Hi, we need a battery cart that hauls crates along greenhouse rows on rails. City nurseries and public research stations buy these by tender, and I'm planning on 300 a year. Their staff push loaded trolleys all day now, and they want that to stop. The tender asks that bearings, seals and batteries can be replaced by catalogue number at any dealer. Everything sits in damp air and spray.

The rails are already down in most rows: 28.6 x 28.6 x 4 mm angle iron, ridge up, 386 mm between ridges, often wet, rows up to 40 m long with a fall of up to 2%. We supply matching track for new rows. The load is 300 kg, as two 150 kg stacks of 600 x 400 mm crates standing end to end, anywhere along the deck. One stack may be taken off before the other. Give them at least 1.4 m x 400 mm of clear deck, no higher than 300 mm. Keep the whole cart within 2.3 m long, 600 mm wide and 1 m high, and under 125 kg, so that four people can lift it to the next row. It should do at least 4 km/h loaded and 10 km on a charge. Their chargers and spares are for 48 V, 500 W drives, so stay with that.

People work in these rows. It has to be driven from the cart or by radio from anywhere in the row, stop by itself before the end of the track or a person, and stand still on the slope with the power off. With a flat battery, one person must be able to push it home. We're a small sheet-metal and machining workshop: no injection moulds or die-casting dies, and only two welders.

---

**What the wet rails and the crates demand**

The cart is budgeted at 117 kg, 17 kg of it ballast, so 417 kg moves. I take 0.02 for rolling resistance and 0.1 for friction on wet rails; both need testing. X runs along the deck from the cabinet end.

- Rolling: 0.02 x 4,091 N = 82 N. A 2% climb adds another 82 N.
- Stacks against the cabinet end: 2.2 kN on the drive axle, 1,100 N a wheel.
- Stacks at the far end: 2.73 kN on the guide wheels, 1,360 N each, and only 1.36 kN on the drive axle.
- One stack left at the far end: 817 N on the drive axle.

Grip is the scarce thing, not power.

**1. Weight over the driven wheels**

Batteries, motor and controls stand at one end, over the drive axle at X 242. The guide wheels are at X 1,602. A 17 kg steel bar on the ledge behind the cabinet adds 182 N to the drive axle, so the empty cart puts about 920 N on it. Without the bar, a single stack at the far end would leave 5 N to spare on a wet climb, too little to start.

Batteries under the middle of the deck would free deck length, but take 141 N off that axle and 20 N off its grip. The single-stack case has 27 N to spare and needs 21 N of it to start, so that layout loses.

**2. Grooved wheels**

The rails stand ridge up, so all four wheels have a 90 degree groove. Its flanks wedge on the ridge and raise grip by 1.41. With both stacks at the far end the drive wheels pass 0.1 x 1.41 x 1,360 = 192 N. Climbing needs 82 N plus 55 N for the guide wheels. With one stack left there, it is 115 N against 88 N.

Only a 4 mm land in the middle of each flank bears, so contact stays near one radius and scrubs little. Drive wheels are 200 mm across and pass 5.9 mm under the frame. Guide wheels are 88 mm and leave room for a fork and a cross beam.

**3. One motor, two gear stages, a differential**

- A solid axle would grip better with one wheel on a wet patch. But wheels that differ by 0.5 mm in diameter must slip 0.1 m in a 40 m row (40 x 0.5 / 188). I choose the differential and accept that the poorer wheel limits the pull.
- Two wheel motors would need two controllers and two holding brakes.
- A worm gear resists being pushed by hand.

Helical stages of 65/13 and 60/13 give 23.1 to 1. At 3,000 rpm the axle turns at 130 rpm; at a rolling radius of 94 mm that is 1.28 m/s, or 4.6 km/h. The motor's 1.6 N m gives 1.6 x 23.1 x 0.85 = 31 N m at the axle, or 330 N. The 2% climb needs 164 N, about 250 W at the motor.

The microcontroller starts the cart at 0.08 m/s², which takes 14 s and 8 m to reach 4 km/h. With both stacks at the far end, 0.5 m/s² would need 263 N even on the level, against the 192 N that wet rails pass.

At the 62 N m peak the final teeth carry 62 / 0.062 = 1.0 kN. Over 18 mm of face at module 2, with a form factor of 0.3, that is about 93 MPa, easy for case-hardened 16MnCr5.

**4. Half shafts for a wheel on one flank**

If the gauge is off, a wheel rides on one flank and is pushed sideways as hard as it is loaded. With the stacks 30 mm to one side that is 1,200 N. At the hub bearing it bends the shaft by 1,200 x (40 + 94) mm = 161 N m, or 205 MPa in the 20 mm seat. Hence 42CrMo4, a shank that widens to a 27.5 mm collar, and a 0.8 mm root radius. The notch raises the stress, so this is a weak spot. The stress reverses at every turn, so fatigue at the notch and at the wheel's keyway has to be worked out before release.

**5. A thin frame under a folded deck**

Side members are 25.4 x 44.45 x 2 tube. With the stacks against the cabinet end they bend by 550 N m together, about 95 MPa, without help from the deck. The deck is 1.9 mm sheet, embossed for grip and riveted on. Five cross members hold it up; two also carry the axle brackets.

The fork cheeks are 6.35 mm plate. With the stacks 30 mm to one side, a guide wheel on one flank would bring plate of 4.76 mm to its yield point, 235 MPa. Here it is 235 x (4.76 / 6.35)² = 132 MPa.

**6. Battery, cabinet and hoop**

A loaded kilometre takes 82 kJ, or 23 Wh, at the rails. With 0.68 for gears and motor, and 20 W for brake and contactor, that is 38 Wh. Four 12 V, 20 Ah blocks hold 960 Wh; half of it gives 13 km. Blocks of 12 Ah would give 8 km.

Charging gas leaves by slots high in the rear wall, behind the lid's lip. A sill stops the crates at the cabinet's foot. The hoop's top bar catches a tall stack that leans, and is the push handle. A push of 164 N at its top bends each leg to about 81 MPa.

**7. A last stop that doesn't need the microcontroller**

A distance sensor looks out under each deck end. At 2 m the microcontroller slows the cart to 0.25 m/s; at 0.15 m the sensor opens the stop chain. The stop button and the brake release's switch are in the same chain. All are closed at rest, so a broken wire stops the cart. An open chain makes the motor slow the cart, and a relay cuts power to the contactor and the holding brake 3 s later, whatever the microcontroller does.

Folded end stops carry two rubber buffers each. Rows already laid would give the sensors no target, so we supply them with the same stops, on four M10 floor anchors each. At 0.25 m/s, 417 kg brings 13 J, which two buffers of 160 N/mm take in 9 mm.

A spring-applied 2 N m brake on the motor holds 46 N m at the axle, or 490 N. A latching lever frees it for pushing. Left latched, it can let a cart roll away downhill, so a spring-back grip on the hoop must replace it, on the cabinet side, where a leaning stack can't squeeze it.

**8. Leads**

Leads from below rise through one M32 gland with a slit insert, plugs already fitted. The front sensor's lead runs inside the far side member. No lead crosses a moving joint.

**Making 300 a year without moulds**

- Frame, sill and beam: sawn tube, MIG welded, powder coated. Mitred frame corners need no caps.
- Ballast: 120 x 40 mm flat bar, sawn, drilled, tapped and powder coated.
- Cabinet, brackets, forks and end stops: laser-cut, folded where needed.
- Deck and ties: turret press, then folded.
- Gear case (A356) and drive wheels (iron): sand cast with draft and radii, machined at seats, faces and grooves.
- Gears and shafts: turned, hobbed, hardened, ground. Guide wheels: turned from C45.
- Bought: motor, brake, bevel gears, bearings, seals, batteries, controller, sensors, controls and radio handset.

**Assembly and service**

1. Weld ties to clips, slide in the rails, weld on the stops and fit buffers.
2. Build differential and countershaft on the bench. Lower both into the near case half together, since neither passes the other alone.
3. Close the case on sealant, wind in the motor's helical pinion, then fit brake, seals, tubes and half shafts. Fill with oil.
4. Weld and coat the frame, rivet the deck, and fit sensors and gland.
5. Lift the axle into its brackets' saddles. The far hanger slides on its tube, so no shims are needed.
6. Bolt on the cabinet, then drive wheels, guide forks and ballast.
7. Fit the electrical plate, batteries, strap, board and controls. Connect the batteries last, then hang the lid.

Batteries lift out from above. Wheels come off at one nut or bolt.

**Check against the brief**

The changes that this text says must still be made are not in the model: it has the latching brake lever, a differential without a lock, a board without varnish, and one distance sensor at each end, which reaches 2.5 m.

- 300 kg as two stacks: the frame holds on paper, at 95 MPa, or 108 MPa with the stacks 30 mm to one side, against a yield point of 235 MPa. So does the fork, at 132 MPa with the stacks 30 mm to one side and a wheel on one flank. Fork, half shaft, gear case floor and the 3.42 mm castor plate are to be load-tested with a wheel on one flank and the ballast aboard, since it puts 91 N of the up to 1,200 N on each half shaft.
- Clear deck: met, 1,589 x 460 mm. Height: met, 265 mm.
- Envelope: met, 2,000 x 521 x 884 mm over aerial, knob and hoop.
- Mass under 125 kg: about 117 kg estimated with the ballast; to be weighed.
- Given rails and gauge: met, with 90 degree grooves 386 mm apart.
- 2% on wet rails: starting at 0.08 m/s², steady climbing and holding with the brake set pass on paper with the stacks centred across the deck. With both stacks at the far end, a start uphill needs 82 + 55 + 33 = 170 N of 192 N. With one stack there it needs 88 + 21 = 109 N of 115 N, almost no margin, and set to one side that stack can make a wheel slip: at 30 mm, with half of the tilt on the drive axle, the lighter wheel limits grip to 2 x 0.141 x 351 = 99 N, and with both stacks there to 2 x 0.141 x 566 = 160 N, also too little to start. More weight on that axle or a differential that locks has to be worked out, then tested. All 300 kg over the guide wheels would leave 130 N, too little to climb.
- Stand still with the power off: missed as long as the brake's lever can be left latched. For the spring-back grip, the cable's way down from the hoop, its stop at the brake and its pull have to be worked out: the lever's tip swings 47 mm, more than a squeezed grip pulls.
- 4 km/h: met, 4.6. 10 km: 13 km calculated; to be tested.
- 48 V, 500 W: met. Whether their chargers' plug fits the M16 socket, and whether they suit lead-acid blocks and the 5 A charge fuse, is still to be checked.
- Stop before the track's end: missed. On dry rails, 1.6 m of braking fits in 2 m. Downhill on wet rails it is not assured, and the buffers are not sized for full speed; to be tested. The sensors must look farther ahead and slow the motor by wire too, since 0.15 m can't stop a full-speed cart if the microcontroller hangs. The distance, a sensor that reaches it and the relay that slows the motor have to be worked out. Whether the floors of rows already laid hold the end stops' anchors is still to be checked.
- Stop before a person: missed. One sensor, 100 mm off centre, may miss a leg at the deck's edge. More sensors must cover its full width. How many their beams call for, and how their leads reach the board, has to be worked out, since the gland's five holes are taken.
- Driving from the cart: met, by forward, stop and reverse buttons and a speed knob on the cabinet.
- Radio over 40 m, and pushing by one person against the motor's drag: to be tested. The handset's stop acts only through the microcontroller; how the cart stops when the signal is lost has to be worked out.
- Catalogue spares: met for bearings (6201, 6005, 6204), shaft seals (17 x 30 x 7), batteries and the lid's seal. That is 5 x 4 mm foam strip sold by the metre, in four lengths butted at the corners, since a seal cut to our own shape would have no catalogue number.
- Damp and spray: sealed wheel bearings and hooded vents; to be tested. The board needs varnish, which isn't in the model yet.
- No moulds or die-casting dies: met. Two welders: the weld hours are still to be timed.

design.py (build123d, millimetres) builds the pieces and their assembly, and ends with product, the parts list, where each made piece names the folder of its shop programs. Its other words: bodies: what moves as one, the first standing still; joins: how the copies of a body hold; joints: a tree, each at 0 in the pose drawn; stops: copies that meet at the end of a range; couples: gears, screws, belts and cables; cables: drawn only; order: each copy with the way it comes from, and how far; show: about six seconds of the product at work; carries: the load of its use; yearly: how many are made in a year; spec: the ratings, loads, sizes and flows of such a product; drives: what moves each axis; tools: tool points with their payload. Part 1 of 4:

FILE: design.py
"""Greenhouse rail transport cart, 48 V, 300 kg, on a short length of its angle-iron track."""

import math

from build123d import *
from build123d.topology import SkipClean


# Stock sheet and plate
THIN, SHEET, HEAVY, PLATE, THICK = 1.21, 1.9, 3.42, 4.76, 6.35
THIN_R, SHEET_R = 1.3, 2  # inside bend radii
CLEAR = {3: 3.4, 4: 4.5, 5: 5.5, 6: 6.6, 8: 9, 10: 11, 12: 12.5}  # clearance holes
SEAT = 0.01  # k5 on a shaft under a bearing
SLIDE, PUSH = 0.03, 0.01  # off a shaft, for a running fit and for a keyed hub
LEAD = 0.5  # lead-in chamfer
BREAK = 0.3  # cut edges of sheet pieces too large to tumble are brushed off at the bench, before any coat

# Track
GAUGE = 386
RAIL_X, RAIL_L = 1050, 3600  # middle and length
RAIL_LEG, RAIL_T = 28.575, 4
CLIP_L, CLIP_LIP, CLIP_T, CLIP_R = 100, 10.5, 0.76, 1  # thin, as a loaded rail bends from the clip down to the floor
RAIL_H = (RAIL_LEG + RAIL_T) / math.sqrt(2)
RIDGE_Z = CLIP_T + RAIL_H
TIE_XS = (-320, 2005, 2350)
TIE_W = 64
RIB_L, RIB_W, RIB_H, RIB_PITCH = 300, 5, 3, 28
STOP_W, STOP_H, STOP_L, STOP_T, STOP_R = 456, 280, 250, 3.04, 3.2  # a folded buffer stop closes each end of the track
STOP_WINDOW, STOP_WINDOW_Z, STOP_TIP = (320, 110, 20), 90, 30  # the wall above the window is the end sensors' target
STOP_FOOT, STOP_FOOT_X, ANCHOR_XS, ANCHOR_IN = 36, 45, (62, 230), 20  # holes for M10 floor anchors, which are set where the track is laid
BUFFER_D, BUFFER_L, BUFFER_PLATE, BUFFER_STUD, BUFFER_Z = 50, 50, 2.5, 28, 250  # they meet the deck's ends

# Wheels: a 90 degree groove sits on the rail's ridge
WHEEL_W, GROOVE, RELIEF_W, RELIEF_DEPTH = 36, 12, 3, 13.5
LAND, CROWN = 1.4, 0.5  # half the height of the land that bears in the middle of each flank, and the flank's relief beside it
DRIVE_D, GUIDE_D = 200, 88
AXLE_X, GUIDE_X = 242, 1602
BEDDING = 0.04  # the weight that presses the wheels on the rails is drawn as an overlap
AXLE_Z, GUIDE_Z = [RIDGE_Z + d / 2 - GROOVE - BEDDING for d in (DRIVE_D, GUIDE_D)]
WEB_T, RIM_BORE, HUB_D, HUB_BORE = 10, 166, 44, 20
WINDOW_D, WINDOW_PCD, WHEEL_TURN = 46, 100, 59
CAST_R, CAST_DRAFT, CAST_BREAK = 4, 5, 1  # radius; draft; chamfer where a turned face meets the cast skin
DISH_D, DISH_DEPTH, GUIDE_BORE, GUIDE_PRESS = 70, 1.5, 22, 0.02  # the bearings' seats are N7
SPACER_D, SPACER_BORE, SPACER_L, BEARING_GAP = 16, 12.2, 5, 13  # the bearings stand wide, for a wheel that rides on one flank

# Deck and frame
DECK_L, DECK_W, DECK_Z = 2000, 460, 264
TUBE_W, TUBE_H, TUBE_T, TUBE_R = 25.4, 44.45, 2, 3
EDGE_H = TUBE_H + SHEET
END_PLAY, SIDE_PLAY = 3, 1  # between the welded frame and the deck's folded edges
FRAME_L, FRAME_W = DECK_L - 2 * (SHEET + END_PLAY), DECK_W - 2 * (SHEET + SIDE_PLAY)
FRAME_Z, FRAME_BOTTOM = DECK_Z - SHEET - TUBE_H / 2, DECK_Z - EDGE_H
SIDE_Y = (FRAME_W - TUBE_W) / 2
CROSS_L = FRAME_W - 2 * TUBE_W
RIVET_PITCH, RIVET_HOLE = 470, 5  # the frame is drilled through the deck's holes
RIVET_XS = [DECK_L / 2 + k * RIVET_PITCH for k in range(-2, 3)]
TREAD_L, TREAD_W, TREAD_H, TREAD_PITCH = 15, 2, 0.8, 32
TREAD_ROWS = 13
BALLAST_SIZE, BALLAST_X, BALLAST_PITCH, BALLAST_TAP = (120, 440, 40), 78, (60, 300), 20  # a flat bar on the ledge behind the cabinet, for grip on wet rails
BEAM_W, BEAM_H, BEAM_T, BEAM_R = 50.8, 76.2, 2.5, 4
BEAM_L = FRAME_W - 2 * SHEET
FOOT_L, FOOT_W, FOOT_R, FOOT_PITCH = 96, 94, 10, (74, 68)
FOOT_Z = FRAME_BOTTOM - BEAM_H - PLATE
FORK_W, FORK_TIP, FORK_GAP, FORK_T = 42, 30, 43, THICK  # the cheeks bear the side thrust of a wheel on one flank
FORK_DROP = FOOT_Z - HEAVY - GUIDE_Z
VENT_D = 4
SLEEVE_D, SLEEVE_T, SLEEVE_HOLE = 9.525, 1.5, 10  # keep the cabinet's bolts from crushing the tubes
SENSOR_D, SENSOR_L, SENSOR_THREAD, SENSOR_NOSE, SENSOR_NUT = 18, 70, 55, 10, (24, 4)  # an end sensor looks out under each end of the deck
SENSOR_Y, SENSOR_Z, SENSOR_TAB, SENSOR_HOLE = 100, 198, 32, 18.5
CONDUIT_XS, GROMMET_HOLE = (350, 1850), 16  # the front sensor's lead runs inside the far side member
GROMMET_D, GROMMET_BORE, GROMMET_LIP, GROMMET_L, GROMMET_BARB = 19, 13, 1.5, 7, 0.5

# Cabinet and hoop
CAB_X0, CAB_L, CAB_W, CAB_H = 146, 240, 458, 284
CAB_X1, CAB_X, CAB_TOP = CAB_X0 + CAB_L, CAB_X0 + CAB_L / 2, DECK_Z + CAB_H
SEAL_T, SEAL_GAP, SEAL_W, SEAL_BACK, SEAL_IN = 4, 3, 5, 10, 0.5  # soft foam strip, squeezed by a quarter, and clear of the shell's bends
RIM_W, RIM_BACK = 6, 14  # the land that it seals on, and its width under the hinges
SHELL_H, INNER_W = CAB_H - THIN - SEAL_GAP, CAB_W - 2 * THIN
FLOOR_L, FLOOR_Z = CAB_L - 2 * THIN, DECK_Z + SHEET
LID_OVER, LID_LIP, LID_BACK, LID_CORNER = 4, 20, THIN + 0.8, 3
LID_L, LID_W = CAB_L + LID_OVER - LID_BACK, CAB_W + 2 * LID_OVER
HINGE_D, HINGE_L, HINGE_PIN, HINGE_LIFT, HINGE_RING, HINGE_NOTCH = 10, 40, 5.5, 14, 1, 2
HINGE_X, HINGE_Y, HINGE_Z = CAB_X1 - THIN, 130, CAB_TOP + HINGE_D / 2
LID_OPEN = 90 + math.degrees(math.asin((HINGE_D / 2 + THIN) / (HINGE_X - CAB_X0 + LID_OVER - THIN_R - THIN)))
SILL_W, SILL_R, SILL_L = 25.4, 2.5, CAB_W - 2 * SHEET
SILL_X = CAB_X1 + SILL_W / 2
HOOP_D, HOOP_T, HOOP_R, HOOP_H, HOOP_Y = 22.225, 2, 90, 620, 214
HOOP_RISE = HOOP_H - SILL_W - HOOP_D / 2
MAGNET_D, MAGNET_L, MAGNET_HOLE, MAGNET_RISE = 10, 20, 10.2, 445  # a magnet in each leg of the hoop holds the open lid
MAGNET_SEAT = math.sqrt((HOOP_D / 2 - HOOP_T) ** 2 - (MAGNET_D / 2) ** 2)  # from the leg's axis to where the magnet bottoms on its wall
CROSS_XS = (160, SILL_X, 800, 1201, GUIDE_X)
BOLT_X, BOLT_Y, BOLT_HOLE = 282, 170, 7.5
FLOOR_BOLTS = [(x, side * y) for x, y in ((BOLT_X, SIDE_Y), (CROSS_XS[0], BOLT_Y)) for side in (-1, 1)]
SILL_BOLTS = [(SILL_X, side * BOLT_Y) for side in (-1, 1)]
TREADS = [((i - 0.5) * TREAD_PITCH, (j - (TREAD_ROWS - 1) / 2) * TREAD_PITCH, 45 if (i + j) % 2 else -45) for i in range(2) for j in range(TREAD_ROWS)]
TREAD_FIELDS = [(454, 24)]  # middle of the first pair of columns, and pairs: the load space; the ledge is flat under the ballast
TREAD_XS = [x + 2 * k * TREAD_PITCH for x, pairs in TREAD_FIELDS for k in range(pairs)]
GLAND_AT, GLAND_HOLE, FLOOR_HOLE = (357.5, -82), 32.5, 50  # one gland, wide enough for their plugs, takes all leads from under the deck
LEADS = {"phase": (8, 6.5, 0), "hall": (5, 9, 75), "front": (4.5, 9, 150), "rear": (4.5, 9, 210), "brake": (4.5, 9, 285)}  # diameter; radius and angle in the gland
SLOT_L, SLOT_W, SLOT_PITCH, SLOT_Z, SLOTS = 100, 4, 12, 470, 5  # battery vents in the far wall
HOOD_H, HOOD_W, HOOD_D, HOOD_Z = 80, 116, 14, 486  # keeps spray out of the vents, and is open below
GAS_SLOTS, GAS_PITCH, GAS_Z = 3, 140, CAB_TOP - 12  # hydrogen leaves by slots at the top of the rear wall, behind the lid's lip
AERIAL_AT, AERIAL_HOLE = (175, 500), 6.8  # (x, z) on the far wall, clear of the deck and in view along the row

# Panel: places are (x, z); the round holes are 0.2 over their data sheets, for the powder coat
PANEL_PITCH, TOP_ROW, LOW_ROW = 44, 513, 468
FORWARD_AT, STOP_AT, REVERSE_AT = [(CAB_X + k * PANEL_PITCH, TOP_ROW) for k in (-1, 0, 1)]
POWER_AT, KNOB_AT, METER_AT = (CAB_X - PANEL_PITCH, LOW_ROW), (CAB_X, LOW_ROW), (314, LOW_ROW)
BUTTONS = (FORWARD_AT, STOP_AT, REVERSE_AT, POWER_AT)
BUTTON_HOLE, POT_HOLE, POT_TAB, POT_TAB_HOLE, METER_CUT = 12.4, 7.5, 7.8, 3.2, (45.5, 26.5)
LOCK_Z, LOCK_HOLE, LOCK_FLATS, LOCK_CAM_W = 505, 19.4, 16.4, 16
CHARGE_AT, CHARGE_HOLE = (-130, 490), 16.4  # (y, z) in the rear wall
FUSES_AT, FUSES_PITCH = (-195, 480), 60  # (y, z) on the rear wall
FUSES_STUDS = [(FUSES_AT[0], FUSES_AT[1] + side * FUSES_PITCH / 2) for side in (-1, 1)]
KEEPER_X, KEEPER_Y, KEEPER_W, KEEPER_FOOT = 176, -21, 20, 13
KEEPER_DROP = CAB_TOP - THIN - (LOCK_Z - LOCK_CAM_W / 2 - 0.1)

# Control board, behind the two screw heads on the panel
BOARD_AT, BOARD_L, BOARD_W, BOARD_T, BOARD_R, BOARD_HOLE, STANDOFF_L = (285, 409), 124, 72, 2, 2, 3.2, 8
BOARD_HOLES = [(43, -7), (-43, 15)]
BOARD_SCREWS = [(BOARD_AT[0] - x, BOARD_AT[1] + y) for x, y in BOARD_HOLES]
BOARD_PLUGS = {name: (x, 30) for name, x in dict(supply=-54, contactor=-43, controller=-27, reverse=-10, stop=1, forward=12, knob=25, charger=38).items()}
BOARD_PLUGS |= {"brake": (-50, -29.5), "front": (-33, -30), "rear": (-17, -30), "aerial": (48, -27)}
# Holes for the sockets' pegs, from the middle of their pins: JST VH for supply and brake, Molex Micro-Fit for the contactor
SOCKET_PEGS = {"supply": (1.45, [(-3.48, 3.4)]), "brake": (1.45, [(-7.44, 3.4)]), "contactor": (1.27, [(-4.5, 1.96), (4.5, 1.96)])}
BOARD_PEGS = [(d, [(BOARD_PLUGS[name][0] + x, BOARD_PLUGS[name][1] + y) for x, y in pegs]) for name, (d, pegs) in SOCKET_PEGS.items()]

# Batteries, 12 V 20 Ah, two by two
CELL_L, CELL_W, CELL_H, POST_D, POST_H, POST_AT = 181, 77, 170, 12, 4, (68, 22)
PACK_AT, CELL_GAP = (250, 12), 1
TRAY_L, TRAY_W, TRAY_H, PAD_T = 2 * CELL_L + 7, 2 * CELL_W + 7, 18, 3
CELL_Z = FLOOR_Z + THIN + PAD_T
STRAP_W, STRAP_FOOT, STRAP_SPAN = 25, 20, TRAY_L + 4
STRAP_H = CELL_Z + CELL_H - POST_H - FLOOR_Z
STRAP_STUD, STRAP_HOLE = STRAP_SPAN / 2 + 13, 8.5
STRAP_DRAW, STRAP_STUD_L = 3, 16  # the feet stand clear of the floor, so that the nuts, set 2/3 of a turn past snug, spring the strap onto low and high blocks alike

# Electrical plate on the load wall: places are (-y, z)
MOUNT_L, MOUNT_H, MOUNT_Z, MOUNT_HOLE, MOUNT_STUD_L = 430, 170, 445, 8.5, 12
MOUNT_STUDS = [(a, MOUNT_Z + b) for a in (-203, 203) for b in (-73, 73)]
BREAKER_AT, CONTACTOR_AT, CONTROLLER_AT, CONVERTER_AT = (150, 490), (62, 490), (-108, 470), (155, 410)
UNIT_STUDS = [(a + side * pitch / 2, z) for (a, z), pitch in ((BREAKER_AT, 74), (CONTACTOR_AT, 64), (CONVERTER_AT, 72)) for side in (-1, 1)]
UNIT_STUDS += [(CONTROLLER_AT[0] + side * 50, CONTROLLER_AT[1] + side * 49) for side in (-1, 1)]
EAR_T, STUD_D = 3, 4

# Drive axle. Its frame has z along the axle toward the near wheel and x along the deck
HELIX, BACKLASH = 15, 0.08
MOTOR_PINION = dict(module=1.25, teeth=13, shift=0.3, helix=HELIX, z0=8, z1=26)
FIRST_WHEEL = dict(module=1.25, teeth=65, shift=-0.3, helix=-HELIX, z0=9, z1=23)
FINAL_PINION = dict(module=2, teeth=13, shift=0.3, helix=-HELIX, z0=-22, z1=-2)
FINAL_GEAR = dict(module=2, teeth=60, shift=-0.3, helix=HELIX, z0=-21, z1=-3)
SPLINE = dict(module=1, teeth=14, shift=0, helix=0, z0=7, z1=23)
BEVEL_MODULE, SIDE_TEETH, SPIDER_TEETH = 2.25, 16, 10
COUNTER_WAY, MOTOR_WAY = 18, 75


def pitch_radius(gear):
    return gear["module"] * gear["teeth"] / math.cos(math.radians(gear["helix"])) / 2


def tip_radius(gear):
    return pitch_radius(gear) + gear["module"] * (1 + gear["shift"])


def root_radius(gear):
    return tip_radius(gear) - 2.25 * gear["module"]


def twist(gear):
    """Degrees by which the teeth turn in a millimetre along z."""
    return math.degrees(math.tan(math.radians(gear["helix"])) / pitch_radius(gear))


def polar(radius, angle, centre=(0, 0)):
    return (centre[0] + radius * math.cos(math.radians(angle)), centre[1] + radius * math.sin(math.radians(angle)))


def meshed(gear, turn, mate, way):
    """The turn of a mate that lies in direction way from a gear with the given turn."""
    ahead = (turn - twist(gear) * gear["z0"] - way) * gear["teeth"]
    return (way + 180 + (180 - ahead) / mate["teeth"] + twist(mate) * mate["z0"]) % (360 / mate["teeth"])


COUNTER_AT = polar(pitch_radius(FINAL_GEAR) + pitch_radius(FINAL_PINION), COUNTER_WAY)
MOTOR_AT = polar(pitch_radius(FIRST_WHEEL) + pitch_radius(MOTOR_PINION), MOTOR_WAY, COUNTER_AT)
COUNTER_TURN = meshed(FINAL_GEAR, WHEEL_TURN, FINAL_PINION, COUNTER_WAY)
MOTOR_TURN = meshed(FIRST_WHEEL, COUNTER_TURN, MOTOR_PINION, MOTOR_WAY)
FINAL_RATIO, FIRST_RATIO = FINAL_GEAR["teeth"] / FINAL_PINION["teeth"], FIRST_WHEEL["teeth"] / MOTOR_PINION["teeth"]

BEARINGS = {"6201": (12, 32, 10), "6005": (25, 47, 12), "6204": (20, 47, 14)}
CASE_WALL, CASE_STOCK, CASE_DRAFT = 6, 1.5, 1.5
SPLIT_Z, CASE_FLOOR, CASE_FACE, BOSS_FACE = 0, 37, 42, 56  # the halves close metal to metal
COUNTER_SEAT, CAGE_SEAT = 26, 30  # where the bearings begin
COUNTER_END, CAGE_TIP = COUNTER_SEAT + BEARINGS["6201"][2], CAGE_SEAT + BEARINGS["6005"][2]
END_FLOAT = 0.3  # of each shaft with its bearings, between the floors of their seats
CASE_ROOMS = [((0, 0), 67), (COUNTER_AT, 47), (MOTOR_AT, 47)]
BOSS_R, CAGE_BOSS_R, COUNTER_BOSS_R, LUG_R, SPOT_D, MOTOR_PAD = 41, 30, 22, 9, 22, 112
SEAL_BORE, SEAL_OD, SEAL_H, SEAL_Z, SEAL_LIP_D = 17, 30, 7, 45.5, 26
PILOT_D, PILOT_DEPTH, FLANGE_PCD, FLANGE_D = 48, 3, 68, 84
MOTOR_D, MOTOR_L, MOTOR_SPIGOT, MOTOR_PCD, MOTOR_EAR_T, MOTOR_EAR_WAY = 104, 86, 40, 120, 7, 52.5
MOTOR_EARS = [polar(MOTOR_PCD / 2, MOTOR_EAR_WAY + 90 * k, MOTOR_AT) for k in range(4)]
LUG_PCR = CASE_ROOMS[0][1] + 9
CASE_SCREWS = [MOTOR_EARS[0], MOTOR_EARS[1], MOTOR_EARS[3], polar(56, -48, COUNTER_AT)] + [polar(LUG_PCR, a) for a in (122, 180, 240, 298)]
CASE_DOWELS = [polar(LUG_PCR, 210), polar(56, -19, COUNTER_AT)]
FLANGE_SCREWS = [polar(FLANGE_PCD / 2, 45 + 90 * k) for k in range(4)]
TAP_DEPTH, DRILL_DEPTH, DOWEL_D, DOWEL_DEPTH = 14, 16, 6, 9
DOWEL_SLOT = (DOWEL_D + 1, DOWEL_D + SLIDE)  # the first dowel places the far half; the second stands in a slot, and only keeps it from turning
DRAIN_AT, LEVEL_AT, BREATHER_AT = (0, -55), (-55, 0), polar(28, 90, MOTOR_AT)  # filled to the level plug, the first wheel dips 15 and the cage 30
OIL_PLUGS, PLUG_D, PLUG_BOSS = [DRAIN_AT, LEVEL_AT, BREATHER_AT], 10, 31
COUNTER_HUB, COUNTER_NECK, COUNTER_SHOULDER, CLIP_GROOVE, CLIP_SLOT = 15, 19, 17, 14.3, 1.1
CAGE_D, CAGE_RIM_D, CAGE_BORE, CAGE_STEP, CAGE_BACK, CAGE_END = 59, 70, 47, 7, 15, 23
CAGE_NECK, CAGE_PCD, SIDE_HUB, SHAFT_PASS, CROSS_PIN_D = 31, 59, 22, 17.5, 10
CAGE_MOUTH, OIL_HOLE, OIL_HOLE_Z, OIL_HOLE_WAYS = 42, 8, 1.5, (60, 120)  # behind its mouth the cage is hollowed to a sphere of CAGE_BORE
SIDE_WASHER, CUP_D, CUP_T, CUP_PLAY = (SIDE_HUB + 0.1, 30, 0.5), 20, 0.7, 0.05  # thrust washers: flat behind the side gears, cupped behind the pinions
BEVEL_SPHERE = CAGE_BORE / 2 - CUP_T - 2 * CUP_PLAY
SIDE_FLOOR = CAGE_END + 0.5
CAGE_SCREWS = [polar(CAGE_PCD / 2, 30 + 60 * k) for k in range(6)]
CROSS_PIN_L, LOCK_PIN_D, LOCK_PIN_L, LOCK_PIN_HOLE = CAGE_RIM_D - 2, 3, 16, 3.1
AXLE_TUBE_D, AXLE_TUBE_BORE, AXLE_TUBE_WAIST = 57.15, 41.275, 50
HANGER_S, HUB_SEAT, TUBE_END, RING_GROOVE, RING_SLOT = 118, 152, 172, 49.5, 1.85
HANGER_OUT = HANGER_S + THICK
HANGER_FLOAT = 1.5  # the near hanger is welded and places the axle; the far one slides on its tube, either way, to where its bracket stands
SADDLE_PLAY, SADDLE_LOW = 0.1, 14  # each bracket sits on its tube with a saddle, which squares the axle to the frame
HANGER_R, DRIVER_HOLE, HANGER_BOLTS = 44, 8, [(-18, 64), (18, 64)]
SHAFT_NECK, SHAFT_SEAL_SEAT, SHAFT_COLLAR, COLLAR_L, SHAFT_LEAD = (11.4, 34), 60, 27.5, 6, 0.8
SEAT_R, HUB_BEARING_CORNER = 0.8, 1  # the root of the collar clears the corner of the 6204 (ISO 15), and its face is the bearing's abutment (DIN 5418)
HUB_IN, HUB_OUT = GAUGE / 2 - WHEEL_W / 2, GAUGE / 2 + WHEEL_W / 2
HUB_SPACER_D, HUB_SPACER_BORE, HUB_SPACER_L = 26, 20.1, HUB_IN - HUB_SEAT - BEARINGS["6204"][2]
THREAD_D, THREAD_PITCH, THREAD_RELIEF, SHAFT_END, COTTER_Z, COTTER_D = 16, 1.5, (13.7, HUB_OUT + 2), HUB_OUT + 25, HUB_OUT + 18.5, 4
SHAFT_WAIST, THREAD_START = SEAL_BORE - 0.4, HUB_OUT - 2
WHEEL_KEY = dict(w=6, l=25, shaft=3.5, hub=2.8, z=GAUGE / 2)  # DIN 6885 A
GEAR_KEY = dict(w=5, l=12, shaft=3, hub=2.3, z=16)
BRAKE_D, BRAKE_L, BRAKE_PCD, BRAKE_BORE = 76, 37, 66, 10
BRAKE_Z = CASE_FACE + MOTOR_L
BRAKE_SCREWS = [polar(BRAKE_PCD / 2, a) for a in (270, 30, 150)]
OUTLET_SIZE, OUTLET_WAY, OUTLET_R, OUTLET_Z = (16, 24), 60, MOTOR_D / 2 + 2, 78  # where the motor's own leads leave it
LEVER_L, LEVER_W, LEVER_T, LEVER_TAB, LEVER_SWING = 60, 18, 3, 20, 45  # the brake's hand release, in reach under the deck's near edge

LOW = (Align.CENTER, Align.CENTER, Align.MIN)
HIGH = (Align.CENTER, Align.CENTER, Align.MAX)


# Sketches that several pieces use


def outline(*corners):
    """A polygon through corners (x, y), or (x, y, radius) where it is rounded."""
    with BuildSketch() as shape:
        with BuildLine():
            Polyline(*[c[:2] for c in corners], close=True)
        make_face()
        for x, y, radius in (c for c in corners if len(c) > 2):
            fillet(shape.vertices().sort_by_distance((x, y, 0))[0], radius)
    return shape.sketch


def half_section(*corners):
    """The section (radius, z) of a round piece."""
    return Plane.XZ * outline(*corners)


def steps(start, *lengths, lead=LEAD):
    """Corners (radius, z) along a shaft from start through (diameter, end) pairs, with a chamfer on each shoulder."""
    corners = []
    for k, (d, end) in enumerate(lengths):
        way = math.copysign(1, end - start)
        before, after = (lengths[j][0] if 0 <= j < len(lengths) else 0 for j in (k - 1, k + 1))
        corners += [(d / 2 - lead, start), (d / 2, start + way * lead)] if d - before > 2.5 * lead else [(d / 2, start)]
        corners += [(d / 2, end - way * lead), (d / 2 - lead, end)] if d - after > 2.5 * lead else [(d / 2, end)]
        start = end
    return corners


def mouth(d, z, inward, lead=LEAD):
    """Corners of the chamfered mouth of a bore at z, from the face into the bore."""
    return [(d / 2 + lead, z), (d / 2, z + inward * lead)]


def folded(middle, t, r):
    """The section of a strip, t thick, folded along a middle line with the inside radius r."""
    points = [Vector(*p) for p in middle]
    ways = [(b - a).normalized() for a, b in zip(points, points[1:])]
    left, right = [], []
    for p, a, b in zip(points, [ways[0], *ways], [*ways, ways[-1]]):
        across = Vector(-a.Y - b.Y, a.X + b.X) * (t / 2 / (1 + a.dot(b)))
        turn = a.cross(b).Z
        radii = [(), ()] if abs(turn) < 1e-6 else [(r,), (r + t,)] if turn > 0 else [(r + t,), (r,)]
        left.append(((p + across).X, (p + across).Y, *radii[0]))
        right.append(((p - across).X, (p - across).Y, *radii[1]))
    return outline(*right, *left[::-1])


def box_tube(w, h, wall, r):
    with BuildSketch() as section:
        RectangleRounded(w, h, r)
        RectangleRounded(w - 2 * wall, h - 2 * wall, r - wall, mode=Mode.SUBTRACT)
    return section.sketch


def pierced(shape, *holes):
    """A sketch less holes, given as (diameter, places)."""
    with BuildSketch() as flat:
        add(shape)
        for d, places in holes:
            with Locations(*places):
                Circle(d / 2, mode=Mode.SUBTRACT)
    return flat.sketch


def grid(x, y):
    return [(a * x / 2, b * y / 2) for a in (-1, 1) for b in (-1, 1)]


def rounded_corners(l, w, r):
    return [(a * l / 2, b * w / 2, r) for a, b in ((-1, -1), (1, -1), (1, 1), (-1, 1))]


def rectangle(l, w, r):
    return outline(*rounded_corners(l, w, r))


def hull(*circles):
    """A taut line round circles (centre, radius), given counterclockwise."""
    normals = [math.degrees(math.atan2(q[1] - p[1], q[0] - p[0]) - math.acos((a - b) / math.dist(p, q))) for (p, a), (q, b) in zip(circles, [*circles[1:], circles[0]])]
    with BuildSketch() as shape:
        with BuildLine():
            for k, (centre, radius) in enumerate(circles):
                after, after_radius = circles[(k + 1) % len(circles)]
                CenterArc(centre, radius, normals[k - 1], (normals[k] - normals[k - 1]) % 360)
                Line(polar(radius, normals[k], centre), polar(after_radius, normals[k], after))
        make_face()
    return shape.sketch


def gear_outline(gear, backlash=BACKLASH):
    """Involute teeth, 20 degrees, with one tooth on +x."""
    teeth, pitch, root, tip = gear["teeth"], pitch_radius(gear), root_radius(gear), tip_radius(gear)
    pressure = math.atan(math.tan(math.radians(20)) / math.cos(math.radians(gear["helix"])))
    base = pitch * math.cos(pressure)
    involute = lambda a: math.tan(a) - a
    thick = (math.pi / 2 + 2 * gear["shift"] * math.tan(math.radians(20))) / teeth - backlash / (2 * pitch) + involute(pressure)
    low = max(base, root)
    flank = [(r, math.degrees(thick - involute(math.acos(base / r)))) for r in (low + (tip - low) * (k / 4) ** 1.5 for k in range(5))]
    foot = flank[0][1]
    with BuildSketch() as shape:
        with BuildLine():
            for middle in (360 * k / teeth for k in range(teeth)):
                for side in (-1, 1):
                    Spline(*[polar(r, middle + side * a) for r, a in flank])
                    if root < low:
                        Line(polar(root, middle + side * foot), polar(low, middle + side * foot))
                CenterArc((0, 0), tip, middle - flank[-1][1], 2 * flank[-1][1])
                CenterArc((0, 0), root, middle + foot, 360 / teeth - 2 * foot)
        make_face()
    return shape.sketch


def toothed(gear):
    """The toothed length of a gear, straight or helical."""
    face, width = (Pos(0, 0, gear["z0"]) * gear_outline(gear)).face(), gear["z1"] - gear["z0"]
    if not gear["helix"]:
        return Solid.extrude(face, (0, 0, width))
    return Solid.extrude_linear_with_rotation(face, (0, 0, gear["z0"]), (0, 0, width), twist(gear) * width)


def cut_plate(flat, t):
    with BuildPart() as plate:
        extrude(flat, amount=t, dir=(0, 0, 1))
    return plate.part


def cut_edges(sheet, t):
    """Where the cut faces of a sheet piece, t thick, meet its two skins."""
    across = lambda edge: edge.geom_type == GeomType.LINE and abs(edge.length - t) < 0.001
    cuts = [face for face in sheet.faces() if any(map(across, face.edges()))]
    return [edge for face in cuts for edge in face.edges() if not across(edge)]


def skirt(reach, length, t, r, drop, corner=0, edge=0):
    """A flange, length long, folded down at x = reach from a sheet whose top is z = 0; corner rounds its free corners, and edge breaks its cut edges."""
    middle = [(reach - r - 2 * t, -t / 2), (reach - t / 2, -t / 2), (reach - t / 2, -drop)]
    with BuildPart() as flange:
        extrude(Plane.XZ * folded(middle, t, r), amount=length / 2, both=True)
        if corner:
            fillet(flange.edges().group_by(Axis.Z)[0].filter_by(Axis.X), corner)
        if edge:
            chamfer(cut_edges(flange, t), edge)
    return flange.part


def pan(l, w, h, t, r, sides=(0, 90, 180, 270), corner=0, edge=0):
    """A sheet, its top at z = 0, with flanges folded down on the given sides."""
    x0, x1 = -l / 2 + r + t, l / 2 - (r + t) * (0 in sides)
    with BuildPart() as tray:
        with Locations(((x0 + x1) / 2, 0)):
            Box(x1 - x0, w - 2 * (r + t), t, align=HIGH)
        for way in sides:
            if way % 180:
                add(Pos((x0 + x1) / 2, 0) * Rot(0, 0, way) * skirt(w / 2, x1 - x0, t, r, h, corner, edge))
            else:
                add(Rot(0, 0, way) * skirt(l / 2, w - 2 * (r + t), t, r, h, corner, edge))
    return tray.part


def emboss(l, w, h):
    """A form with walls at 45 degrees, whose flat top is l x w."""
    with BuildPart() as form:
        with BuildSketch():
            Rectangle(l + 2 * h, w + 2 * h)
        extrude(amount=h, taper=45)
    return form.part


def drilled(places, z, d, depth, way=-1, thread=None):
    """Blind holes from the face z, with the drill's point; thread is (diameter, depth)."""
    top = [(thread[0] / 2, 0), (thread[0] / 2, thread[1]), (d / 2, thread[1])] if thread else [(d / 2, 0)]
    corners = [(0, 0), *top, (d / 2, depth), (0, depth + d / 2 * math.tan(math.radians(20)))]
    with BuildPart() as hole:
        revolve(half_section(*[(r, z + way * h) for r, h in corners]), Axis.Z)
    return [Pos(*p) * hole.part for p in places]


# Track


def make_rail():
    with BuildPart() as rail:
        section = outline((0, 0), (RAIL_LEG, 0), (RAIL_LEG, RAIL_T), (RAIL_T, RAIL_T), (RAIL_T, RAIL_LEG), (0, RAIL_LEG))
        extrude(Plane.YZ * section, amount=RAIL_L / 2, both=True)
    return rail.part


CLIP_CORNER = (RAIL_H + CLIP_T / 2 * (1 + math.sqrt(2)), CLIP_T / 2)  # the lips lie on the rail's flanks
CLIP_TIP = polar(CLIP_LIP, 135, CLIP_CORNER)
CLIP_LINE = [(-CLIP_TIP[0], CLIP_TIP[1]), (-CLIP_CORNER[0], CLIP_CORNER[1]), CLIP_CORNER, CLIP_TIP]
TIE_TIP = polar((CLIP_T + THIN) / 2, 45, CLIP_TIP)  # the tie's ends are turned up, and lie on the clips' inner lips
TIE_HALF = [(GAUGE / 2 - sum(TIE_TIP) + THIN / 2, THIN / 2), (GAUGE / 2 - TIE_TIP[0], TIE_TIP[1])]
TIE_LINE = [(-x, z) for x, z in TIE_HALF[::-1]] + TIE_HALF


def make_tie():
    with BuildPart() as tie:
        extrude(Plane.XZ * folded(TIE_LINE, THIN, THIN_R), amount=TIE_W / 2, both=True)
        chamfer(cut_edges(tie, THIN), BREAK)
        for z, mode in ((THIN, Mode.ADD), (0, Mode.SUBTRACT)):
            with BuildSketch(Plane.XY.offset(z)):
                with GridLocations(0, RIB_PITCH, 1, 2):
                    SlotOverall(RIB_L + 2 * RIB_H, RIB_W + 2 * RIB_H)
            extrude(amount=RIB_H, taper=45, mode=mode)
    return tie.part


def make_rail_clip():
    with BuildPart() as clip:
        extrude(Plane.XZ * folded(CLIP_LINE, CLIP_T, CLIP_R), amount=CLIP_L / 2, both=True)
    return clip.part


STOP_LINE = [(x, side * (STOP_W - STOP_T) / 2) for x, side in ((STOP_L, -1), (STOP_T / 2, -1), (STOP_T / 2, 1), (STOP_L, 1))]
STOP_LOW = STOP_R + STOP_T  # where the walls begin, above the feet's bends


def stop_openings():
    """The front wall's window and the buffers' holes, in (y, z)."""
    with BuildSketch() as holes:
        with Locations((0, STOP_WINDOW_Z)):
            RectangleRounded(*STOP_WINDOW)
        with Locations((-GAUGE / 2, BUFFER_Z), (GAUGE / 2, BUFFER_Z)):
            Circle(CLEAR[10] / 2)
    return holes.sketch


def stop_slope():
    """The corner that is cut off each wing, in (x, z)."""
    return outline((STOP_TIP, STOP_H), (STOP_L, STOP_TIP), (STOP_L + STOP_TIP, STOP_TIP), (STOP_L + STOP_TIP, STOP_H + STOP_TIP), (STOP_TIP, STOP_H + STOP_TIP))


def make_end_stop():
    """A wall across the rails' ends, with a wing and a foot on each side; x points away from the cart."""
    with BuildPart() as stop:
        extrude(Pos(0, 0, STOP_LOW) * folded(STOP_LINE, STOP_T, STOP_R), amount=STOP_H - STOP_LOW, dir=(0, 0, 1))
        extrude(Plane.XZ * stop_slope(), amount=STOP_W, both=True, mode=Mode.SUBTRACT)
        extrude(Plane.YZ * stop_openings(), amount=STOP_T, dir=(1, 0, 0), mode=Mode.SUBTRACT)
        for side in (-1, 1):
            wing = side * (STOP_W - STOP_T) / 2
            foot = folded([(wing, STOP_TIP / 2), (wing, STOP_T / 2), (side * (STOP_W / 2 - STOP_FOOT), STOP_T / 2)], STOP_T, STOP_R)
            extrude(Plane.YZ.offset(STOP_FOOT_X) * foot, amount=STOP_L - STOP_FOOT_X, dir=(1, 0, 0))
            with Locations(*[(x, side * (STOP_W / 2 - ANCHOR_IN)) for x in ANCHOR_XS]):
                Cylinder(CLEAR[10] / 2, STOP_T, align=LOW, mode=Mode.SUBTRACT)
    return stop.part


# Frame


def mitred_member(length):
    """Frame tube along x, mitred toward +y."""
    with BuildPart() as member:
        extrude(Plane.YZ * box_tube(TUBE_W, TUBE_H, TUBE_T, TUBE_R), amount=length / 2, both=True)
        for side in (-1, 1):
            split(bisect_by=Plane((side * (length - TUBE_W) / 2, 0, 0), z_dir=(-side, -1, 0)))
    return member.part


SIDE_BOLT = BOLT_X - DECK_L / 2


def make_side_member():
    with BuildPart() as member:
        add(mitred_member(FRAME_L))
        with BuildSketch(Plane.XZ):
            with Locations(*[(x - DECK_L / 2, 0) for x in RIVET_XS]):
                Circle(RIVET_HOLE / 2)
        extrude(amount=TUBE_W, mode=Mode.SUBTRACT)
        with Locations((SIDE_BOLT, 0)):
            Cylinder(SLEEVE_HOLE / 2, TUBE_H, mode=Mode.SUBTRACT)
        with BuildSketch(Plane.XZ):  # in the near member these only vent
            with Locations(*[(x - DECK_L / 2, 0) for x in CONDUIT_XS]):
                Circle(GROMMET_HOLE / 2)
        extrude(amount=-TUBE_W, mode=Mode.SUBTRACT)
    return member.part


def make_end_member():
    return mitred_member(FRAME_W)


def make_cross_member():
    with BuildPart() as member:
        extrude(Plane.YZ * box_tube(TUBE_W, TUBE_H, TUBE_T, TUBE_R), amount=CROSS_L / 2, both=True)
        with Locations((-BOLT_Y, 0), (BOLT_Y, 0)):  # for sleeves under the cabinet, vents elsewhere
            Cylinder(SLEEVE_HOLE / 2, TUBE_H, mode=Mode.SUBTRACT)
    return member.part


def bolt_sleeve(length):
    with BuildPart() as tube:
        with BuildSketch(Plane.YZ):
            Circle(SLEEVE_D / 2)
            Circle(SLEEVE_D / 2 - SLEEVE_T, mode=Mode.SUBTRACT)
        extrude(amount=length / 2, both=True)
    return tube.part


def make_frame_sleeve():
    return bolt_sleeve(TUBE_H)


def axle_bracket_flat():
    x0, x1 = CROSS_XS[0] + TUBE_W / 2 - AXLE_X, CROSS_XS[1] - TUBE_W / 2 - AXLE_X
    top, under, tongue, knee = DECK_Z - SHEET - 2 - AXLE_Z, FRAME_BOTTOM - AXLE_Z, 31, HANGER_BOLTS[0][1] - 16
    arch = MOTOR_AT[1] + MOTOR_D / 2 + 3
    saddle = [(-tongue - 4, knee, 12), (-tongue, SADDLE_LOW, 3), (tongue, SADDLE_LOW, 3)]
    shape = outline((x0, top), (x0, under), *saddle, (tongue, arch - 26, 15), (tongue + 26, arch, 15), (x1 - 24, arch, 15), (x1, under), (x1, top))
    return pierced(shape, (CLEAR[10], HANGER_BOLTS), (AXLE_TUBE_D + 2 * SADDLE_PLAY, [(0, -SADDLE_PLAY)]))


def make_axle_bracket():
    return cut_plate(axle_bracket_flat(), THICK)


def hanging_tab(top, tip, drop, hole, t):
    """A plate that hangs by its straight edge and is rounded about its hole, which is the origin."""
    lean = math.degrees(math.atan2(drop, top / 2) - math.acos(tip / 2 / math.hypot(drop, top / 2)))
    x, y = polar(tip / 2, lean)
    with BuildPart() as tab:
        with BuildSketch():
            with BuildLine():
                Polyline((x, y), (top / 2, drop), (-top / 2, drop), (-x, y))
                ThreePointArc((-x, y), (0, -tip / 2), (x, y))
            make_face()
            Circle(hole / 2, mode=Mode.SUBTRACT)
        extrude(amount=t, dir=(0, 0, 1))
    return tab.part


def make_sensor_tab():
    return hanging_tab(SENSOR_TAB, SENSOR_TAB, FRAME_BOTTOM - SENSOR_Z, SENSOR_HOLE, HEAVY)


def make_castor_beam():
    with BuildPart() as beam:
        extrude(Plane.YZ * box_tube(BEAM_W, BEAM_H, BEAM_T, BEAM_R), amount=BEAM_L / 2, both=True)
        Cylinder(VENT_D / 2, BEAM_H, align=HIGH, mode=Mode.SUBTRACT)
    return beam.part


def make_beam_cap():
    return cut_plate(rectangle(BEAM_W, BEAM_H, BEAM_R), SHEET)


def castor_plate_flat():
    return pierced(rectangle(FOOT_L, FOOT_W, FOOT_R), (CLEAR[8], grid(*FOOT_PITCH)))


def make_foot_plate():
    return cut_plate(castor_plate_flat(), PLATE)


def tread_strip():
    """Two columns of the deck's chequer pattern."""
    with BuildPart() as strip:
        Box(2 * TREAD_PITCH, TREAD_ROWS * TREAD_PITCH, SHEET, align=HIGH)
        for z, mode in ((0, Mode.ADD), (-SHEET, Mode.SUBTRACT)):
            with Locations(*[Location((x, y, z), (0, 0, way)) for x, y, way in TREADS]):
                add(emboss(TREAD_L, TREAD_W, TREAD_H), mode=mode)
    return strip.part


BALLAST_BOLTS = [(BALLAST_X + a, b) for a, b in grid(*BALLAST_PITCH)]


def make_ballast():
    with BuildPart() as bar:
        Box(*BALLAST_SIZE, align=LOW)
        chamfer(bar.edges(), 1)
        add(drilled(grid(*BALLAST_PITCH), 0, 6.8, BALLAST_TAP + 4, way=1, thread=(8, BALLAST_TAP)), mode=Mode.SUBTRACT)
    return bar.part


DECK_HOLES = [(BOLT_HOLE, FLOOR_BOLTS + SILL_BOLTS), (GLAND_HOLE, [GLAND_AT]), (CLEAR[8], BALLAST_BOLTS)]


def make_deck():
    with BuildPart() as deck:
        add(Pos(DECK_L / 2, 0) * pan(DECK_L, DECK_W, EDGE_H, SHEET, SHEET_R, edge=BREAK))
        with BuildSketch(Plane.XZ):
            with Locations(*[(x, FRAME_Z - DECK_Z) for x in RIVET_XS]):
                Circle(RIVET_HOLE / 2)
        extrude(amount=DECK_W, both=True, mode=Mode.SUBTRACT)
        for d, places in DECK_HOLES:
            with Locations(*places):
                Cylinder(d / 2, SHEET, align=HIGH, mode=Mode.SUBTRACT)
        strip = tread_strip()
        with Locations(*[(x, 0) for x in TREAD_XS]):
            Box(2 * TREAD_PITCH, TREAD_ROWS * TREAD_PITCH, SHEET, align=HIGH, mode=Mode.SUBTRACT)
            with SkipClean():
                add(strip, clean=False)
    return deck.part


# Guide wheels


def make_castor_plate():
    return cut_plate(castor_plate_flat(), HEAVY)


def make_fork_cheek():
    return hanging_tab(FORK_W, FORK_TIP, FORK_DROP, CLEAR[12], FORK_T)


def tread(d):
    """Half of a wheel's rim, from its face to the middle of the groove; only the land in the middle of the flank bears."""
    r, middle = d / 2, GROOVE / 2
    flank = [(r, GROOVE + CROWN), (r - middle + LAND, middle + LAND), (r - middle - LAND, middle - LAND), (r - GROOVE + RELIEF_W / 2 - CROWN, RELIEF_W / 2)]
    return [(r - 1, WHEEL_W / 2), (r, WHEEL_W / 2 - 1), *flank, (r - RELIEF_DEPTH, RELIEF_W / 2)]


def both_sides(corners):
    return corners + [(c[0], -c[1], *c[2:]) for c in corners[::-1] if c[1]]


GUIDE_FACE, GUIDE_SEAT = WHEEL_W / 2 - DISH_DEPTH, BEARINGS["6201"][1] - GUIDE_PRESS
GUIDE_INSIDE = [(DISH_D / 2, WHEEL_W / 2), (DISH_D / 2 - 3, GUIDE_FACE), *mouth(GUIDE_SEAT, GUIDE_FACE, -1), (GUIDE_SEAT / 2, BEARING_GAP / 2), (GUIDE_BORE / 2, BEARING_GAP / 2)]


def make_guide_wheel():
    with BuildPart() as wheel:
        revolve(half_section(*both_sides(GUIDE_INSIDE[::-1] + tread(GUIDE_D))), Axis.Z)
    return wheel.part


def sleeve(d, bore, length):
    with BuildPart() as ring:
        Cylinder(d / 2, length, align=LOW)
        chamfer(ring.edges().filter_by(GeomType.CIRCLE), 0.3)
        Cylinder(bore / 2, length, align=LOW, mode=Mode.SUBTRACT)
    return ring.part


def make_wheel_spacer():
    return sleeve(SPACER_D, SPACER_BORE, SPACER_L)


def make_bearing_spacer():
    return sleeve(SPACER_D, SPACER_BORE, BEARING_GAP)


# Cabinet


SHELL_LINE = [(x, side * (CAB_W - THIN) / 2) for x, side in ((CAB_X1, -1), (CAB_X0 + THIN / 2, -1), (CAB_X0 + THIN / 2, 1), (CAB_X1, 1))]


def panel_holes():
    """The near wall's openings, in (x, z)."""
    with BuildSketch() as holes:
        for d, places in ((BUTTON_HOLE, BUTTONS), (POT_HOLE, [KNOB_AT]), (POT_TAB_HOLE, [(KNOB_AT[0] + POT_TAB, KNOB_AT[1])]), (CLEAR[3], BOARD_SCREWS)):
            with Locations(*places):
                Circle(d / 2)
        with Locations(METER_AT):
            Rectangle(*METER_CUT)
    return holes.sketch


def rear_holes():
    """The rear wall's openings, in (y, z)."""
    with BuildSketch() as holes:
        with Locations((0, LOCK_Z)):
            Circle(LOCK_HOLE / 2)
            Rectangle(2 * LOCK_HOLE, LOCK_FLATS, mode=Mode.INTERSECT)
        with Locations(CHARGE_AT):
            Circle(CHARGE_HOLE / 2)
        with Locations(*FUSES_STUDS):
            Circle(STUD_D / 2)
        with Locations((0, GAS_Z)):
            with GridLocations(GAS_PITCH, 0, GAS_SLOTS, 1):
                SlotOverall(SLOT_L, SLOT_W)
    return holes.sketch


def far_holes():
    """The far wall's openings, in (x, z)."""
    with BuildSketch() as holes:
        with Locations(*[(CAB_X, SLOT_Z + k * SLOT_PITCH) for k in range(SLOTS)]):
            SlotOverall(SLOT_L, SLOT_W)
        with Locations(AERIAL_AT):
            Circle(AERIAL_HOLE / 2)
    return holes.sketch


def make_cabinet_shell():
    with BuildPart() as shell:
        extrude(Pos(0, 0, DECK_Z) * folded(SHELL_LINE, THIN, THIN_R), amount=SHELL_H, dir=(0, 0, 1))
        chamfer(cut_edges(shell, THIN), BREAK)
        extrude(Plane.XZ * panel_holes(), amount=CAB_W, dir=(0, -1, 0), mode=Mode.SUBTRACT)
        extrude(Plane.XZ * far_holes(), amount=CAB_W, dir=(0, 1, 0), mode=Mode.SUBTRACT)
        extrude(Plane.YZ * rear_holes(), amount=CAB_X, dir=(1, 0, 0), mode=Mode.SUBTRACT)
    return shell.part


def make_vent_hood():
    """Its two upper corners are closed as it is welded on."""
    return pan(HOOD_H, HOOD_W, HOOD_D, THIN, THIN_R, sides=(90, 180, 270))


def hinge_notches(places):
    """Room for the hinges' halves that turn past an edge, which runs along x."""
    with BuildSketch() as notches:
        with Locations(*places):
            RectangleRounded(HINGE_L, 2 * HINGE_NOTCH, 1)
    return notches.sketch


def load_wall_flat():
    with BuildSketch() as wall:
        add(outline((-INNER_W / 2, 0), (INNER_W / 2, 0), (INNER_W / 2, CAB_H, 1), (-INNER_W / 2, CAB_H, 1)))
        add(hinge_notches([(side * HINGE_Y - HINGE_L / 2, CAB_H) for side in (-1, 1)]), mode=Mode.SUBTRACT)
    return wall.sketch


def make_load_wall():
    with BuildPart() as wall:
        extrude(load_wall_flat(), amount=THIN, dir=(0, 0, 1))
        chamfer(cut_edges(wall, THIN), BREAK)
    return wall.part


def between(x0, x1, w, r):
    """Corners of a rounded rectangle from x0 to x1."""
    return [(x + (x0 + x1) / 2, y, r) for x, y, _ in rounded_corners(x1 - x0, w, r)]


OPENING = between(CAB_X0 + THIN + RIM_W, CAB_X1 - THIN - RIM_BACK, INNER_W - 2 * RIM_W, 3)
# The seal's four lengths of strip, butted at the corners, are drawn as one
SEAL_CORNERS, SEAL_OPENING = [[c[:2] for c in between(CAB_X0 + THIN + SEAL_IN + inset, CAB_X1 - SEAL_BACK - inset, INNER_W - 2 * (SEAL_IN + inset), 0)] for inset in (0, SEAL_W)]


def flat_frame(corners, opening, t):
    with BuildPart() as frame:
        with BuildSketch():
            add(outline(*corners))
            add(outline(*opening), mode=Mode.SUBTRACT)
        extrude(amount=t)
    return frame.part


def make_cabinet_rim():
    return flat_frame(between(CAB_X0 + THIN, CAB_X1 - THIN, INNER_W, 2), OPENING, SHEET)


def cabinet_floor_flat():
    return pierced(Pos(CAB_X, 0) * rectangle(FLOOR_L, INNER_W, 2), (BOLT_HOLE, FLOOR_BOLTS), (FLOOR_HOLE, [GLAND_AT]))


def make_cabinet_floor():
    return cut_plate(cabinet_floor_flat(), SHEET)


def make_sill():
    with BuildPart() as sill:
        extrude(Plane.YZ * box_tube(SILL_W, SILL_W, TUBE_T, SILL_R), amount=SILL_L / 2, both=True)
        with Locations((-BOLT_Y, 0), (BOLT_Y, 0)):
            Cylinder(SLEEVE_HOLE / 2, SILL_W, mode=Mode.SUBTRACT)
        with Locations((-HOOP_Y, 0), (HOOP_Y, 0)):  # vents of the hoop
            Cylinder(VENT_D / 2, SILL_W, align=LOW, mode=Mode.SUBTRACT)
    return sill.part


def make_sill_sleeve():
    return bolt_sleeve(SILL_W)


def make_sill_cap():
    return cut_plate(rectangle(SILL_W, SILL_W, SILL_R), SHEET)


def make_hoop():
    with BuildPart() as hoop:
        with BuildLine(Plane.XZ) as path:
            FilletPolyline((-HOOP_Y, 0), (-HOOP_Y, HOOP_RISE), (HOOP_Y, HOOP_RISE), (HOOP_Y, 0), radius=HOOP_R)
        with BuildSketch():
            with Locations((-HOOP_Y, 0)):
                Circle(HOOP_D / 2)
                Circle(HOOP_D / 2 - HOOP_T, mode=Mode.SUBTRACT)
        sweep(path=path.line)
        with BuildSketch(Plane.XZ):
            with Locations((-HOOP_Y, MAGNET_RISE), (HOOP_Y, MAGNET_RISE)):
                Circle(MAGNET_HOLE / 2)
        extrude(amount=-HOOP_D, mode=Mode.SUBTRACT)
    return hoop.part


def lid_notches():
    return Pos(LID_L / 2, 0) * Rot(0, 0, 90) * hinge_notches([(side * HINGE_Y - HINGE_L / 2, 0) for side in (-1, 1)])


def make_lid():
    with BuildPart() as lid:
        add(pan(LID_L, LID_W, LID_LIP, THIN, THIN_R, sides=(90, 270), corner=LID_CORNER))
        extrude(lid_notches(), amount=THIN, dir=(0, 0, -1), mode=Mode.SUBTRACT)
        chamfer(cut_edges(lid, THIN), BREAK)
        add(Rot(0, 0, 180) * skirt(LID_L / 2, LID_W - 2 * (THIN_R + THIN), THIN, THIN_R, LID_LIP, LID_CORNER, BREAK))
    return lid.part


def make_lid_seal():
    return flat_frame(SEAL_CORNERS, SEAL_OPENING, SEAL_T)


KEEPER_LINE = [(-KEEPER_FOOT, -KEEPER_DROP - SHEET / 2), (0, -KEEPER_DROP - SHEET / 2), (0, -SHEET / 2), (KEEPER_FOOT + 6, -SHEET / 2)]


def make_lid_keeper():
    with BuildPart() as keeper:
        extrude(Plane.XZ * folded(KEEPER_LINE, SHEET, SHEET_R), amount=KEEPER_W / 2, both=True)
    return keeper.part


def make_battery_tray():
    return pan(TRAY_L, TRAY_W, TRAY_H, THIN, THIN_R)


PAD_CORNERS = rounded_corners(TRAY_L - 6, TRAY_W - 6, 4)


def make_battery_pad():
    return cut_plate(outline(*PAD_CORNERS), PAD_T)


STRAP_HALF = [(STRAP_SPAN / 2, STRAP_H + SHEET / 2), (STRAP_SPAN / 2, STRAP_DRAW + SHEET / 2), (STRAP_SPAN / 2 + STRAP_FOOT + 2, STRAP_DRAW + SHEET / 2)]
STRAP_LINE = [(-x, z) for x, z in STRAP_HALF[::-1]] + STRAP_HALF


def make_battery_strap():
    with BuildPart() as strap:
        extrude(Plane.XZ * folded(STRAP_LINE, SHEET, SHEET_R), amount=STRAP_W / 2, both=True)
        with Locations((-STRAP_STUD, 0, STRAP_DRAW), (STRAP_STUD, 0, STRAP_DRAW)):
            Cylinder(STRAP_HOLE / 2, SHEET, align=LOW, mode=Mode.SUBTRACT)
    return strap.part


def electrical_plate_flat():
    return pierced(Pos(0, MOUNT_Z) * rectangle(MOUNT_L, MOUNT_H, 5), (MOUNT_HOLE, MOUNT_STUDS), (STUD_D, UNIT_STUDS))


def make_electrical_plate():
    return cut_plate(electrical_plate_flat(), SHEET)


def make_control_board():
    return cut_plate(pierced(rectangle(BOARD_L, BOARD_W, BOARD_R), (BOARD_HOLE, BOARD_HOLES), *BOARD_PEGS), BOARD_T)


# Gear case


def handed(places, side):
    """Places in a case half's own frame; the far half (side -1) is turned over."""
    return [(x, side * y) for x, y in places]


def case_room(side, more=0):
    circles = [((x, side * y), r + more) for (x, y), r in CASE_ROOMS]
    return hull(*circles[::side])

def case_outline(side):
    with BuildSketch() as shape:
        add(case_room(side, CASE_WALL))
        with Locations(*handed(CASE_SCREWS + CASE_DOWELS, side)):
            Circle(LUG_R)
        edges = shape.edges()
        ways = lambda v: [e.tangent_at(v.center()) for e in edges if min((e @ t - v.center()).length for t in (0, 1)) < 1e-4]
        fillet([v for v in shape.vertices() if ways(v)[0].cross(ways(v)[1]).length > 0.1], CAST_R)
    return shape.sketch


def drafted(shape, z0, z1, way):
    """A sketch drawn up from z0 to z1; from the joint face it narrows (way 1) or widens by the case's draft."""
    with BuildPart() as block:
        extrude(Pos(0, 0, z0) * shape, amount=z1 - z0, dir=(0, 0, 1))
        draft(block.faces().filter_by(lambda face: abs(face.normal_at().Z) < 0.5), Plane.XY.offset(SPLIT_Z), way * CASE_DRAFT)
    return block.part


def cast_boss(r, root, top):
    """A round boss from the face root to the face top, with draft and a flared foot."""
    way, slope = math.copysign(1, top - root), abs(top - root) * math.tan(math.radians(2 * CASE_DRAFT))
    foot = r + slope + CAST_R + 0.2
    with BuildPart() as boss:
        revolve(half_section((0, root - way), (foot, root - way), (foot, root), (r + slope, root, CAST_R), (r, top), (0, top)), Axis.Z)
    return boss.part


def case_casting(side):
    """A case half as cast, parted at its outer face, with stock on the joint face and the bosses."""
    low, high = SPLIT_Z - CASE_STOCK, CASE_FACE + CASE_STOCK
    with BuildPart() as room:
        add(drafted(case_room(side), low, CASE_FLOOR, 1))
        fillet(room.edges().group_by(Axis.Z)[-1], CAST_R)
    with BuildPart() as casting:
        add(drafted(case_outline(side), low, high, -1))
        add(room.part, mode=Mode.SUBTRACT)
        add(cast_boss(BOSS_R, high, BOSS_FACE + CASE_STOCK))
        add(cast_boss(CAGE_BOSS_R, CASE_FLOOR, CAGE_SEAT - CASE_STOCK))
        with Locations(*handed([COUNTER_AT], side)):
            add(cast_boss(COUNTER_BOSS_R, CASE_FLOOR, COUNTER_SEAT - CASE_STOCK))
        if side > 0:  # under the motor's inner screw
            with Locations(MOTOR_EARS[2]):
                add(cast_boss(LUG_R - 2, CASE_FLOOR, COUNTER_SEAT - CASE_STOCK))
        else:  # thread length for the plugs
            with Locations(*handed(OIL_PLUGS, side)):
                add(cast_boss(LUG_R, CASE_FLOOR, PLUG_BOSS))
        recess = half_section((0, CAGE_SEAT - CASE_STOCK), (20, CAGE_SEAT - CASE_STOCK), (18, CAGE_SHOULDER - 2.5, CAST_R), (0, CAGE_SHOULDER - 2.5))
        revolve(recess, Axis.Z, mode=Mode.SUBTRACT)  # the cage bearing's seat is roughed in the sand
    return casting.part


CAGE_OD, COUNTER_OD = BEARINGS["6005"][1], BEARINGS["6201"][1]
CAGE_SHOULDER, COUNTER_FLOOR = CAGE_TIP + END_FLOAT / 2, COUNTER_END + END_FLOAT / 2
CAGE_RELIEF, COUNTER_RELIEF, PILOT_Z = 39, 24, BOSS_FACE - PILOT_DEPTH
CAGE_FACING, COUNTER_FACING = 64, 68


def spot_faces(side):
    return MOTOR_EARS if side > 0 else handed(CASE_SCREWS + OIL_PLUGS, side)


def case_half(side):
    counter = handed([COUNTER_AT], side)
    axle_bore = [(0, CAGE_SEAT), *mouth(CAGE_OD, CAGE_SEAT, 1), (CAGE_OD / 2, CAGE_SHOULDER), (CAGE_RELIEF / 2, CAGE_SHOULDER), (CAGE_RELIEF / 2, CAGE_SHOULDER + 1)]
    axle_bore += [(SEAL_LIP_D / 2, CAGE_SHOULDER + 1), (SEAL_LIP_D / 2, SEAL_Z), (SEAL_OD / 2, SEAL_Z), *mouth(SEAL_OD, PILOT_Z, -1)[::-1], (PILOT_D / 2, PILOT_Z), *mouth(PILOT_D, BOSS_FACE, -1)[::-1], (0, BOSS_FACE)]
    counter_bore = [(0, COUNTER_SEAT), *mouth(COUNTER_OD, COUNTER_SEAT, 1), (COUNTER_OD / 2, COUNTER_FLOOR), (COUNTER_RELIEF / 2, COUNTER_FLOOR), (COUNTER_RELIEF / 2, COUNTER_FLOOR + 1), (0, COUNTER_FLOOR + 1)]
    with BuildPart() as half:
        add(case_casting(side))
        split(bisect_by=Plane.XY.offset(SPLIT_Z), keep=Keep.TOP)
        split(bisect_by=Plane.XY.offset(BOSS_FACE), keep=Keep.BOTTOM)
        with BuildSketch(Plane.XY.offset(CASE_FACE)):
            with Locations(*spot_faces(side)):
                Circle(SPOT_D / 2)
            if side > 0:
                with Locations(MOTOR_AT):
                    Circle(MOTOR_PAD / 2)
        extrude(amount=BOSS_FACE - CASE_FACE, mode=Mode.SUBTRACT)
        with Locations((0, 0, CAGE_SEAT)):
            Cylinder(CAGE_FACING / 2, 2 * CASE_STOCK, align=HIGH, mode=Mode.SUBTRACT)
        with Locations((*counter[0], COUNTER_SEAT)):
            Cylinder(COUNTER_FACING / 2, 2 * CASE_STOCK, align=HIGH, mode=Mode.SUBTRACT)
        revolve(half_section(*axle_bore), Axis.Z, mode=Mode.SUBTRACT)
        revolve(Pos(*counter[0]) * half_section(*counter_bore), Axis((*counter[0], 0), (0, 0, 1)), mode=Mode.SUBTRACT)
        add(drilled(FLANGE_SCREWS, BOSS_FACE, 5, DRILL_DEPTH, thread=(6, TAP_DEPTH)), mode=Mode.SUBTRACT)
        add(drilled(handed(CASE_DOWELS, side), SPLIT_Z, DOWEL_D - 0.2, BOSS_FACE, way=1, thread=(DOWEL_D, DOWEL_DEPTH)), mode=Mode.SUBTRACT)
    return half.part


MOTOR_TAP, MOTOR_DRILL = 11, 13


def make_near_case():
    with BuildPart() as half:
        add(case_half(1))
        add(drilled(CASE_SCREWS, SPLIT_Z, 5, DRILL_DEPTH + 1, way=1, thread=(6, TAP_DEPTH + 1)), mode=Mode.SUBTRACT)
        add(drilled(MOTOR_EARS, CASE_FACE, 5, MOTOR_DRILL, thread=(6, MOTOR_TAP)), mode=Mode.SUBTRACT)
        bore = half_section((0, CASE_FACE), *mouth(MOTOR_SPIGOT, CASE_FACE, -1), (MOTOR_SPIGOT / 2, CASE_FLOOR - 1), (0, CASE_FLOOR - 1))
        revolve(Pos(*MOTOR_AT) * bore, Axis((*MOTOR_AT, 0), (0, 0, 1)), mode=Mode.SUBTRACT)
    return half.part
